Our protein group weighs single molecules on a mass photometer, which reads only samples weaker than 100 nM. Weak complexes fall apart at that strength before a hand-diluted drop can be measured, so we need a disposable five-channel microfluidic chip that dilutes each sample and carries it straight over the viewing glass.

1. Supply 20,000 chips a year. Each gives five separate runs, and each run is used once.
2. Our pressure unit feeds a run through one buffer line (1,000 µL/min) and one sample line (0.1 to 8 µL/min), and takes one waste line. Sample must be mixed and in view within 40 ms of meeting buffer.
3. The chip may use up to 250 mbar at full flow, and must stay tight at an 800 mbar flush.
4. The oil objective looks up from below. It needs 0.170 ± 0.005 mm of cover glass, index 1.5255 ± 0.0015, with the molecules landing on that glass.
5. The stage takes an outline of 52 × 25.5 mm. Two clips with 5 mm feet press with 3 N each, centred 5.1 mm from the left end and 5.55 mm from the front, and 6.6 mm from the right end and 5.55 mm from the back.
6. Lines end in male mini-luer connectors: 6% taper, 2.62 mm at the tip, with a 1/32 inch tube standing 0.5 to 1 mm past it. Our connection grid has two rows of eight places, 4.5 mm apart, with rows 18 mm apart and centred across the chip. It starts 11.5 mm from the left end.
7. Connectors are pushed in by hand on a flat preparation plate. They should seat with 20 N at most, and a 35 N push must do no harm.
8. Users must find each measuring place without searching, and see bubbles from above.
9. Use is at 15 to 30 °C, with water, isopropanol and 0.5 M sodium hydroxide.
10. Used chips go to sharps waste, charged by weight: 4 g at most.
11. Aim for €6 a chip, including tooling spread over 60,000.

# The design

**Forty milliseconds is a volume**

At 1,000 µL/min the buffer moves 16.7 µL every second, so 40 ms allows 0.67 µL between the point where sample meets buffer and the point in view. Everything in that stretch has to be small: junction, mixer, any hole between levels and the start of the observation channel. Outside it, small channels only cost pressure.

Diffusion alone can't do the mixing. A protein with a diffusivity of about 50 µm²/s spreads √(2 × 50 × 0.04) = 2 µm in the time allowed, while any groove I can mould is about 100 µm wide or more. The stream has to be folded.

**Why the channels need two levels**

I want buffer on both sides of the sample at the junction, so that the sample is sheathed from the start. The buffer then runs in a loop round the mixer, and the outlet is trapped inside that loop.

On one level, I could give each run two buffer ports. That makes four ports a run and 20 in all, and the grid has 16 places. Or I could lead the loop round a port as well, but its arms would then run out to a row and behind that port, among the neighbours' channels. With a second level the loop stays short, and I need 15 ports, set as seven and eight.

So the outlet passes under the loop. One clear body carries grooves in both faces. Buffer loops and mixers run on top, while feeds, observation channels and outlets run underneath, against the glass. Three small through-holes in each circuit join the levels. They are 0.3 mm at the lower face and widen to 0.4 mm at the top.

The ports decide the rest. Their feet stand on the top face, so a cover reaching them would need 15 holes. Instead, every port opens downwards into a lower groove, and the upper circuits stay between the rows. The cover is then a plain rectangle, 23 × 13.4 mm.

**Folding the stream six times**

Each mixer is a chain of six Tesla loops. At each fork one part of the stream crosses over, while the other runs on, curls back and meets it. At best each loop doubles the layers, and 2⁶ = 64 layers across a groove of 0.12 mm mean width lie about 2 µm apart, which is what diffusion can close.

The groove is 0.15 mm wide at its mouth and 0.18 mm deep, with 10° of draft, so its section is about 0.021 mm². The volumes are:

- mixer, 14 mm of groove: 0.29 µL
- exit hole: 0.14 µL
- observation channel to 0.8 mm past the hole: 0.12 µL
- junction: about 0.05 µL

That is 0.60 µL, or 36 ms.

The mixer's section costs roughly 11 mbar per millimetre at full flow. The longest outlet runs about 35 mm, and at that size it would take nearly 400 mbar by itself. Feeds and outlets are therefore 0.5 mm wide and 0.2 mm deep.

**Holding the glass without filling the grooves**

The objective settles the floor: a bought No. 1.5H cover glass of 50 × 24 mm, a stock size that fits inside the outline. Liquid glue could creep into grooves 0.12 mm deep. A rigid joint would also make the chip bow, because plastic expands much more than glass. Over 7.5 K the ends shift by 25 mm × 53 × 10⁻⁶ × 7.5 = 0.01 mm.

I choose a double-sided PET tape with soft acrylic adhesive, 0.08 mm thick and as large as the glass. It is cut out along every lower groove, so the glass is bare under the liquid and the tape supplies 0.08 mm of the 0.2 mm channel depth. At 0.8 bar the 0.6 mm observation channel peels it with 0.08 × 0.6 / 2 = 0.024 N/mm a side, against roughly 0.5 N/mm for such tape. At least 0.5 mm of taped land separates neighbouring circuits.

A rim round the glass stands 0.03 mm past it. The chip rests on the rim, so the glass isn't scratched when set down. Under a firm push on a port the body sags by that 0.03 mm and the preparation plate then backs the glass.

**Fifteen push-in sockets**

Each socket has the connector's own 6% taper, 2.8 mm at the mouth's plane, and a lead-in from 3.2 mm. The connector wedges 3 mm deep, with 0.3 mm left to the floor. An error of 0.01 mm in diameter moves the seat by 0.01 / 0.06 = 0.17 mm, so the gap is needed.

The tube points into a close well of 0.85 mm, which leads the liquid to the port's hole. At the nominal seat a tube 0.5 mm proud only just reaches the well's top. If the connector reaches the floor, a tube 1 mm proud still clears the end of the well's bore by 0.1 mm.

The well ends 1.1 mm below the top face, and this sets the plate at 1.5 mm. A 1.2 mm plate would leave only about 0.05 mm of plastic between the well and the lower groove, at the edge of the hole. A 2.5 mm plate would add 1.3 g and pass the weight limit.

At 35 N, with friction of 0.2, the taper presses outwards with 35 / 0.23 = 152 N. In the thinnest part of the gripped wall, 0.62 mm, that gives about 20 MPa at the bore. Cyclic olefin copolymer (COC) bears about 50.

**Landmarks for a narrow field of view**

Five circles of 2.5 mm are sunk into the lower face and cut through the tape, leaving air behind the glass. Glass against air reflects about 4%, and glass against water 0.5%, so they show brightly. The user steps from them to a channel. Arrows on top point to the row from both ends.

**Tools that 20,000 a year can pay for**

The body is injection moulded in clear COC. Isopropanol can craze acrylic, and sodium hydroxide attacks polycarbonate. Milling fine grooves and 15 tapered sockets in every piece would not meet €6. The grooves are ribs on electroformed inserts, at most 1.2 times as deep as they are wide. Edges, ports and holes have draft, and the ejectors bear on the port side.

The cover is 0.14 mm COC film, cut to length from a slit roll. It needs no tool, and being the same polymer it welds to the body. The tape is die-cut in one stroke, which keeps its slots true to the locating holes. Laser cutting would follow the same outline at a much higher price.

**Hot work first, glass last**

1. Weld the cover between the port rows with a heated platen.
2. Turn the body over on to two fixture pins, which pass through a round and an oblong hole 41.5 mm apart.
3. Plasma-treat the lower face, lay the tape over the pins and roll it down.
4. Draw the pins back, peel the second liner, lower the treated glass into its pocket and press evenly at room temperature.
5. Test each circuit with filtered air for leaks and blockage.

**Check against the brief**

1. *Five separate runs:* met, with three ports each. The processes suit 20,000 a year.
2. *40 ms, mixed:* to be tested. The mean is 36 ms at 0.8 mm past the exit hole. Liquid close to the glass moves more slowly, and six loops have to prove their mixing. The liquid's age where molecules land must be worked out before the inserts are cut; if it passes 40 ms, the observation channel has to be shallower.
3. *Pressure:* to be tested. I estimate a 180 mbar drop. The tape has ample margin at 800 mbar on paper; the weld needs a leak test.
4. *Glass:* met by the bought grade, 0.170 ± 0.005 mm, index 1.5255 ± 0.0015 to ISO 8255-1. The tape leaves it bare for the molecules.
5. *Stage:* fit not shown. The outline is 52 × 25.5 mm at its widest, the stage's full figure, which leaves no room for moulding tolerance. The recess must be gauged and the mould sized to enter it. The clip pads have 5.5 mm floors for the 5 mm feet. How far the clips bow the glass is to be tested.
6. *Connections:* met on the grid, with ports 4.5 mm apart, rows 18 mm apart and the first port 11.5 mm from the left end. Gauge the chosen connector, with its shortest tube, before the socket pins are cut.
7. *Pushes:* to be tested. I estimate 15 N to seat. The 35 N push needs a trial on the plate, for the glass as well as the socket.
8. *Finding and seeing:* marks and clear plastic provided; to be tested with users.
9. *Temperature and liquids:* to be tested. The tape's cut edges are wetted, so it needs a soak in isopropanol and sodium hydroxide, then a leak test and a buffer blank.
10. *Weight:* met, at about 3 g against 4 g: body 2.4, glass 0.5, tape and cover 0.15.
11. *Cost:* not costed. The single moulding, untooled cover, die-cut tape and stock glass serve it. Parts, assembly and tooling over 60,000 must be priced against the €6 before release.

Four weak spots stay open:

- The chip still bows with temperature and must settle on the stage before focusing. The bow at 15 and 30 °C has still to be worked out.
- Connectors must never be pushed in on the stage, where only the rim bears the load. The pack needs a warning that says so.
- About 1.7 µL under each connector lies outside the flow. Air trapped there can give by 0.3 µL at 0.2 bar, which is three minutes of the slowest sample flow. I have yet to ask the protein group whether it can wait that long; if not, the space must shrink.
- The tape has slots of 0.5 mm and webs of 0.4 mm, too fine for bent steel rule. The die needs etched blades, which its maker must confirm.

design.py (build123d, millimetres) builds the pieces and their assembly, and ends with product, the parts list, where each made piece names the folder of its shop programs. Its other words: bodies: what moves as one, the first standing still; joins: how the copies of a body hold; order: each copy with the way it comes from, and how far; yearly: how many are made in a year; spec: the ratings, loads, sizes and flows of such a product.

FILE: design.py
"""Five-channel rapid-dilution chip for mass photometry, lying glass down with its ports up.
Feeds, observation channels and outlets run under the body, on the coverslip, which a cut adhesive film bonds to it.
Buffer loops and mixers run on top of it, under a cover film. Three vias a circuit join the two levels."""
from math import radians, tan

from build123d import *


# Plate
LENGTH, WIDTH = 52, 25.5
PLATE_T = 1.5
DRAFT, PIN_DRAFT, GROOVE_DRAFT, MARK_DRAFT = 2, 1, 10, 45

# Coverslip: a No. 1.5H cover glass, ISO 8255-1, in a pocket whose rim locates it and guards its edge and face
GLASS_L, GLASS_W, GLASS_PLAY = 50, 24, 0.15
GLASS_T = 0.17
GLASS_Z = 0.03  # the chip stands on its rim; under a push on a port the glass lands on the preparation plate
POCKET_L, POCKET_W = GLASS_L + 2 * GLASS_PLAY, GLASS_W + 2 * GLASS_PLAY

# Bond film: double-sided tape of the glass's size, open along the lower grooves and stuck right up to their edges
FILM_T = 0.08
RIM_H = FILM_T + GLASS_T + GLASS_Z

# Mixer cover: a film between the two rows of ports; the welding fixture centres it on the circuits
COVER_L, COVER_W = 23, 13.4
COVER_T = 0.14

# Ports: female mini-luer, 2.8 mouth
PORT_PITCH, ROW_Y = 4.5, 9
MIDDLE_X = -1  # the middle circuit; ports and circuits are counted from it
SHORT_ROW, LONG_ROW = range(-3, 4), range(-3, 5)
PORT_TOP_D, PORT_ROOT_D, PORT_EDGE_R = 4, 4.1, 0.1
PORT_H = 3.5
MOUTH_D, LUER_TAPER = 2.8, 0.06
ENTRY_D, LEAD_IN = 3.2, 0.5
LUER_TRAVEL, FLOOR_GAP = 3, 0.3  # the connector wedges this deep, and so far above the socket's floor
SOCKET_H = LUER_TRAVEL + FLOOR_GAP

# Well in each socket's floor: takes the 1/32 inch tube that stands 0.5 to 1 past its connector,
# so that the liquid goes straight to the hole. The tube clears its end even if the connector bottoms.
WELL_D, WELL_DRAFT, WELL_LEAD_IN = 0.85, 1, 0.1
FUNNEL_H, WELL_H, WELL_TIP_H = 0.1, 0.9, 0.2
VIA_D = 0.3

# Circuits
CIRCUITS = range(-2, 3)
CIRCUIT_PITCH = 3.5
BUFFER_Y, EXIT_Y = 5.6, 1.6  # vias at the head of the buffer loop and at the end of the mixer
MIXER_L, SAMPLE_L = 4.4, 7  # from the exit via to the junction, and to the sample via
LOWER_DEPTH, UPPER_DEPTH = 0.12, 0.18
FEED_W, VIEW_W, ARM_W, MIXER_W = 0.5, 0.6, 0.4, 0.15
VIEW_L = 2.1  # straight of the observation channel
LOOP_PITCH, LOOP_HALF, LOOP_R = 3.65, 1.4, 0.6
TESLA_LOOPS, TESLA_START, TESLA_PITCH = 6, 0.4, 0.65
TESLA_SWING, TESLA_RUN, TESLA_R = 0.7, 0.35, 0.2
OUTLET_R = 0.7
TURN_Y, SIDE_TURN_Y = 4.2, 4.5  # where the three inner and the two outer outlets turn off
BYPASS_Y, OUTER_BYPASS_Y = 10, 11  # the inner ones pass behind the buffer ports

# Further corners of each outlet, x outward from the middle circuit
SIDE_CORNER = (11, SIDE_TURN_Y)
BETWEEN_PORTS = [(5.4, 5.2), (6.4, 7.2), (7.1, BYPASS_Y)]
OUTLET_CORNERS = {
    -2: [SIDE_CORNER],
    -1: [*BETWEEN_PORTS, (11.5, BYPASS_Y)],
    0: [(1.3, 5), (2.5, OUTER_BYPASS_Y), (11.5, OUTER_BYPASS_Y)],
    1: [*BETWEEN_PORTS, (10.4, BYPASS_Y), (12.3, 7.8), (15.1, 5.9)],
    2: [SIDE_CORNER],
}

# Locating holes and marks
PIN_X, PIN_Y, PIN_D, SLOT_L, PIN_LEAD_IN = 20.75, -1.75, 3, 4, 0.2
ALIGN_Y, ALIGN_PITCH, ALIGN_D = -1, 2.9, 2.5
ARROW_TIP, ARROW_L, ARROW_W, HEAD_L, HEAD_W = 12.9, 4.3, 1, 1.3, 2.3
PAD_D, PADS = 5.8, [(-20.9, -7.2), (19.4, 7.2)]
EJECTOR_D, EJECTOR_ENDS, EJECTOR_EDGE_Y, EJECTOR_END_Y = 1.5, (-24.3, 22.7), 11.3, 4.5
INNER_EJECTOR_D, INNER_EJECTOR_X, INNER_EJECTOR_Y = 2, 12.3, 4
MARK_DEPTH, EJECTOR_DEPTH = 0.15, 0.08

ON_BASE = (Align.CENTER, Align.CENTER, Align.MIN)


def port(column, side):
    """Centre of a port: side 1 is the short (buffer) row, -1 the long (sample) row."""
    return Vector(MIDDLE_X + column * PORT_PITCH, side * ROW_Y)


def buffer_via(n):
    return Vector(MIDDLE_X + n * CIRCUIT_PITCH, BUFFER_Y)


def exit_via(n):
    return Vector(MIDDLE_X + n * CIRCUIT_PITCH, EXIT_Y)


def flow_axis(n):
    """Each mixer lies on the line from its sample port to its exit via."""
    return (exit_via(n) - port(n, -1)).normalized()


def sample_via(n):
    return exit_via(n) - flow_axis(n) * SAMPLE_L


def junction(n):
    return exit_via(n) - flow_axis(n) * MIXER_L


OUTLET_PORTS = {-2: port(-3, -1), -1: port(-3, 1), 0: port(3, 1), 1: port(4, -1), 2: port(3, -1)}
ALIGN_CENTRES = [(MIDDLE_X + n * ALIGN_PITCH, ALIGN_Y) for n in CIRCUITS]


def groove(points, width, radius=0):
    """Outline of a round-ended groove along the points, its bends rounded to the radius."""
    with BuildSketch() as outline:
        with BuildLine():
            if radius:
                FilletPolyline(*points, radius=radius)
            else:
                Polyline(*points)
            offset(amount=width / 2)
        make_face()
    return outline.sketch


def lower_channels(n):
    """On the glass: buffer feed, sample feed, observation channel and outlet of one circuit."""
    turn = Vector(exit_via(n).X, SIDE_TURN_Y if abs(n) == 2 else TURN_Y)
    corners = [Vector(MIDDLE_X + (x if n >= 0 else -x), y) for x, y in OUTLET_CORNERS[n]]
    with BuildSketch() as channels:
        add(groove([port(n, 1), buffer_via(n)], FEED_W))
        add(groove([port(n, -1), sample_via(n)], FEED_W))
        add(groove([exit_via(n), exit_via(n) + (0, VIEW_L)], VIEW_W))
        add(groove([exit_via(n), turn, *corners, OUTLET_PORTS[n]], FEED_W, OUTLET_R))
    return channels.sketch


def locating_holes():
    """Round and oblong hole for the two pins that register the bond film on the body."""
    with BuildSketch() as holes:
        with Locations((-PIN_X, PIN_Y)):
            Circle(PIN_D / 2)
        with Locations((PIN_X, PIN_Y)):
            SlotOverall(SLOT_L, PIN_D)
    return holes.sketch


def tesla_mixer():
    """Sample groove and mixer along +x, the junction at the origin. At each fork one stream
    crosses over, and the other runs on, curls back and runs against it."""
    with BuildSketch() as mixer:
        inlet = Vector(MIXER_L - SAMPLE_L, 0)
        for k in range(TESLA_LOOPS):
            side = (-1) ** k
            fork = Vector(TESLA_START + k * TESLA_PITCH, k % 2 * TESLA_SWING)
            across = Vector(TESLA_RUN, side * TESLA_SWING)
            turn, back = fork + (TESLA_RUN, 0), Vector(0, side * 2 * TESLA_R)
            with BuildSketch():
                with BuildLine():
                    Line(inlet, turn)
                    JernArc(turn, (1, 0), TESLA_R, side * 180)
                    Line(turn + back, fork + across * (2 * TESLA_R / TESLA_SWING))
                    offset(amount=MIXER_W / 2)
                make_face()
            add(groove([fork, fork + across], MIXER_W))
            inlet = fork + across
        add(groove([inlet, (MIXER_L, 0)], MIXER_W))
    return mixer.sketch


def upper_channels(n):
    """Under the cover: buffer loop, sample groove and mixer of one circuit."""
    along = flow_axis(n)
    right = Vector(along.Y, -along.X)
    arms = []
    for side in (-1, 1):
        head = Vector(MIDDLE_X + n * LOOP_PITCH + side * LOOP_HALF, BUFFER_Y)
        foot = junction(n) + right * side * LOOP_HALF
        knee = [foot + along * ((head.X - foot.X) / along.X)] if n else []
        arms.append([head, *knee, foot])
    with BuildSketch() as channels:
        with BuildLine():
            FilletPolyline(*arms[0], *reversed(arms[1]), radius=LOOP_R, close=True)
        make_face()
        inside = offset(channels.sketch, -ARM_W / 2, mode=Mode.PRIVATE)
        offset(amount=ARM_W / 2)
        add(inside, mode=Mode.SUBTRACT)
        mixer = tesla_mixer() if n <= 0 else mirror(tesla_mixer(), Plane.XZ, mode=Mode.PRIVATE)
        add(Plane(junction(n), x_dir=along, z_dir=(0, 0, 1)) * mixer)
    return channels.sketch


def sunk(outline, face, depth, angle=GROOVE_DRAFT):
    """The room of a groove or hole sunk into a face, with draft on its walls."""
    with BuildPart() as room:
        with BuildSketch(face):
            add(outline)
        extrude(amount=depth)
        walls = room.faces() - room.faces().filter_by(Plane.XY)
        draft(walls, face, angle if depth > 0 else -angle)
    return room.part


def socket():
    """The room of a port, from its mouth down: lead-in, taper, funnel and tube well."""
    well_top = SOCKET_H + FUNNEL_H + WELL_LEAD_IN
    with BuildPart() as room:
        with BuildSketch(Plane.XZ):
            Polygon((0, 0), (ENTRY_D / 2, 0),
                    *[((MOUTH_D - LUER_TAPER * depth) / 2, -depth) for depth in (LEAD_IN, SOCKET_H)],
                    (WELL_D / 2 + WELL_LEAD_IN, -SOCKET_H - FUNNEL_H), (WELL_D / 2, -well_top),
                    (WELL_D / 2 - WELL_H * tan(radians(WELL_DRAFT)), -well_top - WELL_H),
                    (0, -well_top - WELL_H - WELL_TIP_H), align=None)
        revolve()
    return room.part


def make_body():
    bond_face, top_face = Plane.XY, Plane.XY.offset(PLATE_T)
    ports = [port(c, 1) for c in SHORT_ROW] + [port(c, -1) for c in LONG_ROW]
    vias = [via(n) for n in CIRCUITS for via in (buffer_via, sample_via, exit_via)]
    with BuildPart() as body:
        # Plate, with the rim round the glass's pocket
        with BuildSketch(bond_face) as plate:
            Rectangle(LENGTH, WIDTH)
        extrude(amount=PLATE_T, taper=DRAFT)
        extrude(plate.sketch, amount=-RIM_H, taper=DRAFT)
        with BuildSketch(bond_face):
            Rectangle(POCKET_L, POCKET_W)
        extrude(amount=-RIM_H, taper=-GROOVE_DRAFT, mode=Mode.SUBTRACT)

        # Locating holes, through the plate and narrowest at the bond face
        add([sunk(hole, bond_face, PLATE_T, -PIN_DRAFT) for hole in locating_holes().faces()], mode=Mode.SUBTRACT)
        chamfer(body.edges(Select.LAST).group_by(Axis.Z)[-1], PIN_LEAD_IN)

        # Mini-luer ports
        with Locations(top_face), Locations(ports):
            Cone(PORT_ROOT_D / 2, PORT_TOP_D / 2, PORT_H, align=ON_BASE)
        fillet(body.edges(Select.LAST).filter_by(GeomType.CIRCLE), PORT_EDGE_R)
        with Locations(top_face.offset(PORT_H)), Locations(ports):
            add(socket(), mode=Mode.SUBTRACT)

        # Channels of both levels, the vias between them, and the ports' holes
        levels = (lower_channels, bond_face, LOWER_DEPTH), (upper_channels, top_face, -UPPER_DEPTH)
        for channels, face, depth in levels:
            add([sunk(outline, face, depth) for n in CIRCUITS for outline in channels(n).faces()], mode=Mode.SUBTRACT)
        with Locations(bond_face), Locations(vias + ports):
            Cone(VIA_D / 2, VIA_D / 2 + PLATE_T * tan(radians(DRAFT)), PLATE_T, align=ON_BASE, mode=Mode.SUBTRACT)

        # Alignment circles: air pockets behind the glass
        with BuildSketch(bond_face):
            with Locations(ALIGN_CENTRES):
                Circle(ALIGN_D / 2)
        extrude(amount=LOWER_DEPTH, taper=MARK_DRAFT, mode=Mode.SUBTRACT)

        # Arrows toward the alignment circles, and the two corner pads
        with BuildSketch(top_face):
            with Locations((MIDDLE_X, ALIGN_Y)), PolarLocations(ARROW_TIP, 2):
                Polygon((0, 0), (HEAD_L, -HEAD_W / 2), (HEAD_L, -ARROW_W / 2), (ARROW_L, -ARROW_W / 2),
                        (ARROW_L, ARROW_W / 2), (HEAD_L, ARROW_W / 2), (HEAD_L, HEAD_W / 2), align=None)
            with Locations(PADS):
                Circle(PAD_D / 2)
        extrude(amount=-MARK_DEPTH, taper=MARK_DRAFT, mode=Mode.SUBTRACT)

        # Ejector marks: round the border, between the ports, and beside the cover
        between_ports = [port(c - 0.5, 1).X for c in range(LONG_ROW.start, LONG_ROW.stop + 1, 2)]
        with BuildSketch(top_face):
            with Locations([(x, s * EJECTOR_EDGE_Y) for x in (*EJECTOR_ENDS, *between_ports) for s in (-1, 1)]
                           + [(x, s * EJECTOR_END_Y) for x in EJECTOR_ENDS for s in (-1, 1)]):
                Circle(EJECTOR_D / 2)
            with Locations((MIDDLE_X, 0)), GridLocations(2 * INNER_EJECTOR_X, 2 * INNER_EJECTOR_Y, 2, 2):
                Circle(INNER_EJECTOR_D / 2)
        extrude(amount=-EJECTOR_DEPTH, taper=MARK_DRAFT, mode=Mode.SUBTRACT)
    return body.part


def make_coverslip():
    with BuildPart() as coverslip:
        with BuildSketch():
            Rectangle(GLASS_L, GLASS_W)
        extrude(amount=GLASS_T)
    return coverslip.part


def make_bond_film():
    with BuildPart() as film:
        with BuildSketch():
            Rectangle(GLASS_L, GLASS_W)
            add([lower_channels(n) for n in CIRCUITS], mode=Mode.SUBTRACT)
            add(locating_holes(), mode=Mode.SUBTRACT)
            with Locations(ALIGN_CENTRES):
                Circle(ALIGN_D / 2, mode=Mode.SUBTRACT)
        extrude(amount=FILM_T)
    return film.part


def make_mixer_cover():
    with BuildPart() as cover:
        with BuildSketch():
            Rectangle(COVER_L, COVER_W)
        extrude(amount=COVER_T)
    return cover.part


FILM_Z, TOP_Z = GLASS_Z + GLASS_T, RIM_H + PLATE_T

if __name__ == "__main__":
    assembly = Compound(children=[
        Location((0, 0, RIM_H)) * make_body(),  # Body-1
        Location((MIDDLE_X, 0, TOP_Z)) * make_mixer_cover(),  # Mixer cover-1
        Location((0, 0, FILM_Z)) * make_bond_film(),  # Bond film-1
        Location((0, 0, GLASS_Z)) * make_coverslip(),  # Coverslip-1
    ])

FLUSH_BAR, CLEAR_BORE = 0.8, 0.12
LUER_N, CLIP_N = 35, 3  # the firmest usual push on a luer slip, and one stage clip
SEAT_N, PULL_N, WEDGE_L = 15, 11, 0.2  # a polypropylene connector seats over its last 0.2, and is pulled out
SOCKET_WALL = [MIDDLE_X + (ENTRY_D + PORT_TOP_D) / 4, ROW_Y, TOP_Z + PORT_H]
LONG_EDGE = [PIN_X, -WIDTH / 2, RIM_H + PLATE_T / 2]
CLIP_POINTS = [[x, y, TOP_Z - MARK_DEPTH] for x, y in PADS]
SET_DOWN = [[0, 0], [2.9, 0], [3, 1]]


def in_socket(centre):
    return [centre.X, centre.Y, TOP_Z + PORT_H / 2]


def act(name, mate, at, by, curve, grip="Body-1", source="estimated", **more):
    return {"act": name, "mate": mate, "from": curve[0][0], "to": curve[-1][0], "grip": grip, "at": at,
            "by": by, "curve": curve, "source": source, **more}


product = {
    "name": "Five-channel microfluidic mass photometry chip",
    "yearly": 20000,
    "pieces": {
        "Body": {"folder": "body", "material": "COC", "finish": "clear"},
        "Mixer cover": {"folder": "mixer_cover", "material": "COC", "finish": "clear"},
        "Bond film": {"folder": "bond_film", "material": "PET", "finish": "clear"},
        "Coverslip": {"bought": "ISO 8255-1 cover glass No. 1.5H, D 263 M, ne 1.5255, 50 x 24 +-0.1 x 0.170 +-0.005, cleaned",
                      "material": "borosilicate glass", "finish": "borosilicate glass", "grams": 0.5},
    },
    "bodies": {"chip": ["Body-1", "Mixer cover-1", "Bond film-1", "Coverslip-1"]},
    "joins": [
        ["Mixer cover-1", "Body-1", "weld"],  # bonded by heat and pressure, with no melt bead
        # The film's own medical-grade acrylic adhesive, pressed on to plasma-treated faces at room temperature.
        # It stays elastic, and takes up the unequal expansion of body and glass.
        ["Bond film-1", "Body-1", "glue"],
        ["Coverslip-1", "Bond film-1", "glue"],
    ],
    "order": [
        {"put": ["Body-1"]},
        {"put": ["Mixer cover-1"], "from": [0, 0, 1], "travel": 10},
        {"put": ["Bond film-1"], "from": [0, 0, -1], "travel": 10},  # with the body turned over on the fixture's pins
        {"put": ["Coverslip-1"], "from": [0, 0, -1], "travel": 10},  # with the pins drawn back
    ],
    "spec": {
        "size": [LENGTH, WIDTH, TOP_Z + PORT_H],
        "grams": 3,
        "mates": [["Body-1", "mini luer female"]],  # a trade size, smaller than the ISO 80369-7 luer
        "wetted": ["Body-1", "Mixer cover-1", "Bond film-1", "Coverslip-1"],  # the bond film at its cut edges only
        "meets": ["water", "isopropanol", "sodium hydroxide"],
        "range_c": [15, 30],
        "bar": FLUSH_BAR,
        "flows": [{"of": "water", "bar": FLUSH_BAR, "in": in_socket(port(n, side)), "out": in_socket(OUTLET_PORTS[n]),
                   "bore": CLEAR_BORE} for n in CIRCUITS for side in (1, -1)],
        "loads": [{"in": "Body-1", "bar": FLUSH_BAR},
                  {"on": "Body-1", "newtons": LUER_N, "way": [0, 0, -1], "at": SOCKET_WALL},
                  *[{"on": "Body-1", "newtons": CLIP_N, "way": [0, 0, -1], "at": at} for at in CLIP_POINTS]],
        "acts": [
            act("lift", "chip", LONG_EDGE, [], [[0, 0], [1, 0.03], [30, 0.03]]),
            act("seat on the preparation plate", "preparation plate", LONG_EDGE, ["rim landing on the plate"], SET_DOWN),
            act("press in a connector", "male mini-luer connector", SOCKET_WALL, ["taper wedging in the port"],
                [[0, 0], [LUER_TRAVEL - WEDGE_L, 0.2], [LUER_TRAVEL, SEAT_N]], source="worked", hold="Body-1"),
            act("slide into the stage's corner", "stage recess", LONG_EDGE, ["immersion oil", "edges meeting the recess"],
                [[0, 0], [0.1, 0.1], [0.9, 0.1], [1, 1]]),
            act("tighten a stage clip", "stage clip", CLIP_POINTS[0], ["the clip's own spring"], [[0, 0], [0.5, CLIP_N]]),
            act("loosen a stage clip", "stage clip", CLIP_POINTS[0], ["the clip's own spring"], [[0, -CLIP_N], [0.5, 0]]),
            act("return to the preparation plate", "preparation plate", LONG_EDGE, ["rim landing on the plate"], SET_DOWN),
            act("pull out a connector", "male mini-luer connector", SOCKET_WALL, ["friction in the taper"],
                [[0, 0], [0.05, PULL_N], [WEDGE_L, 0.2], [LUER_TRAVEL, 0]], source="worked", hold="Body-1"),
            act("wipe the glass", "lens tissue", [MIDDLE_X, 0, GLASS_Z], ["tissue rubbing on the glass"],
                [[0, 0], [0.5, 0.5], [20, 0.5]], grip="Coverslip-1", hold="Body-1"),
        ],
    },
}
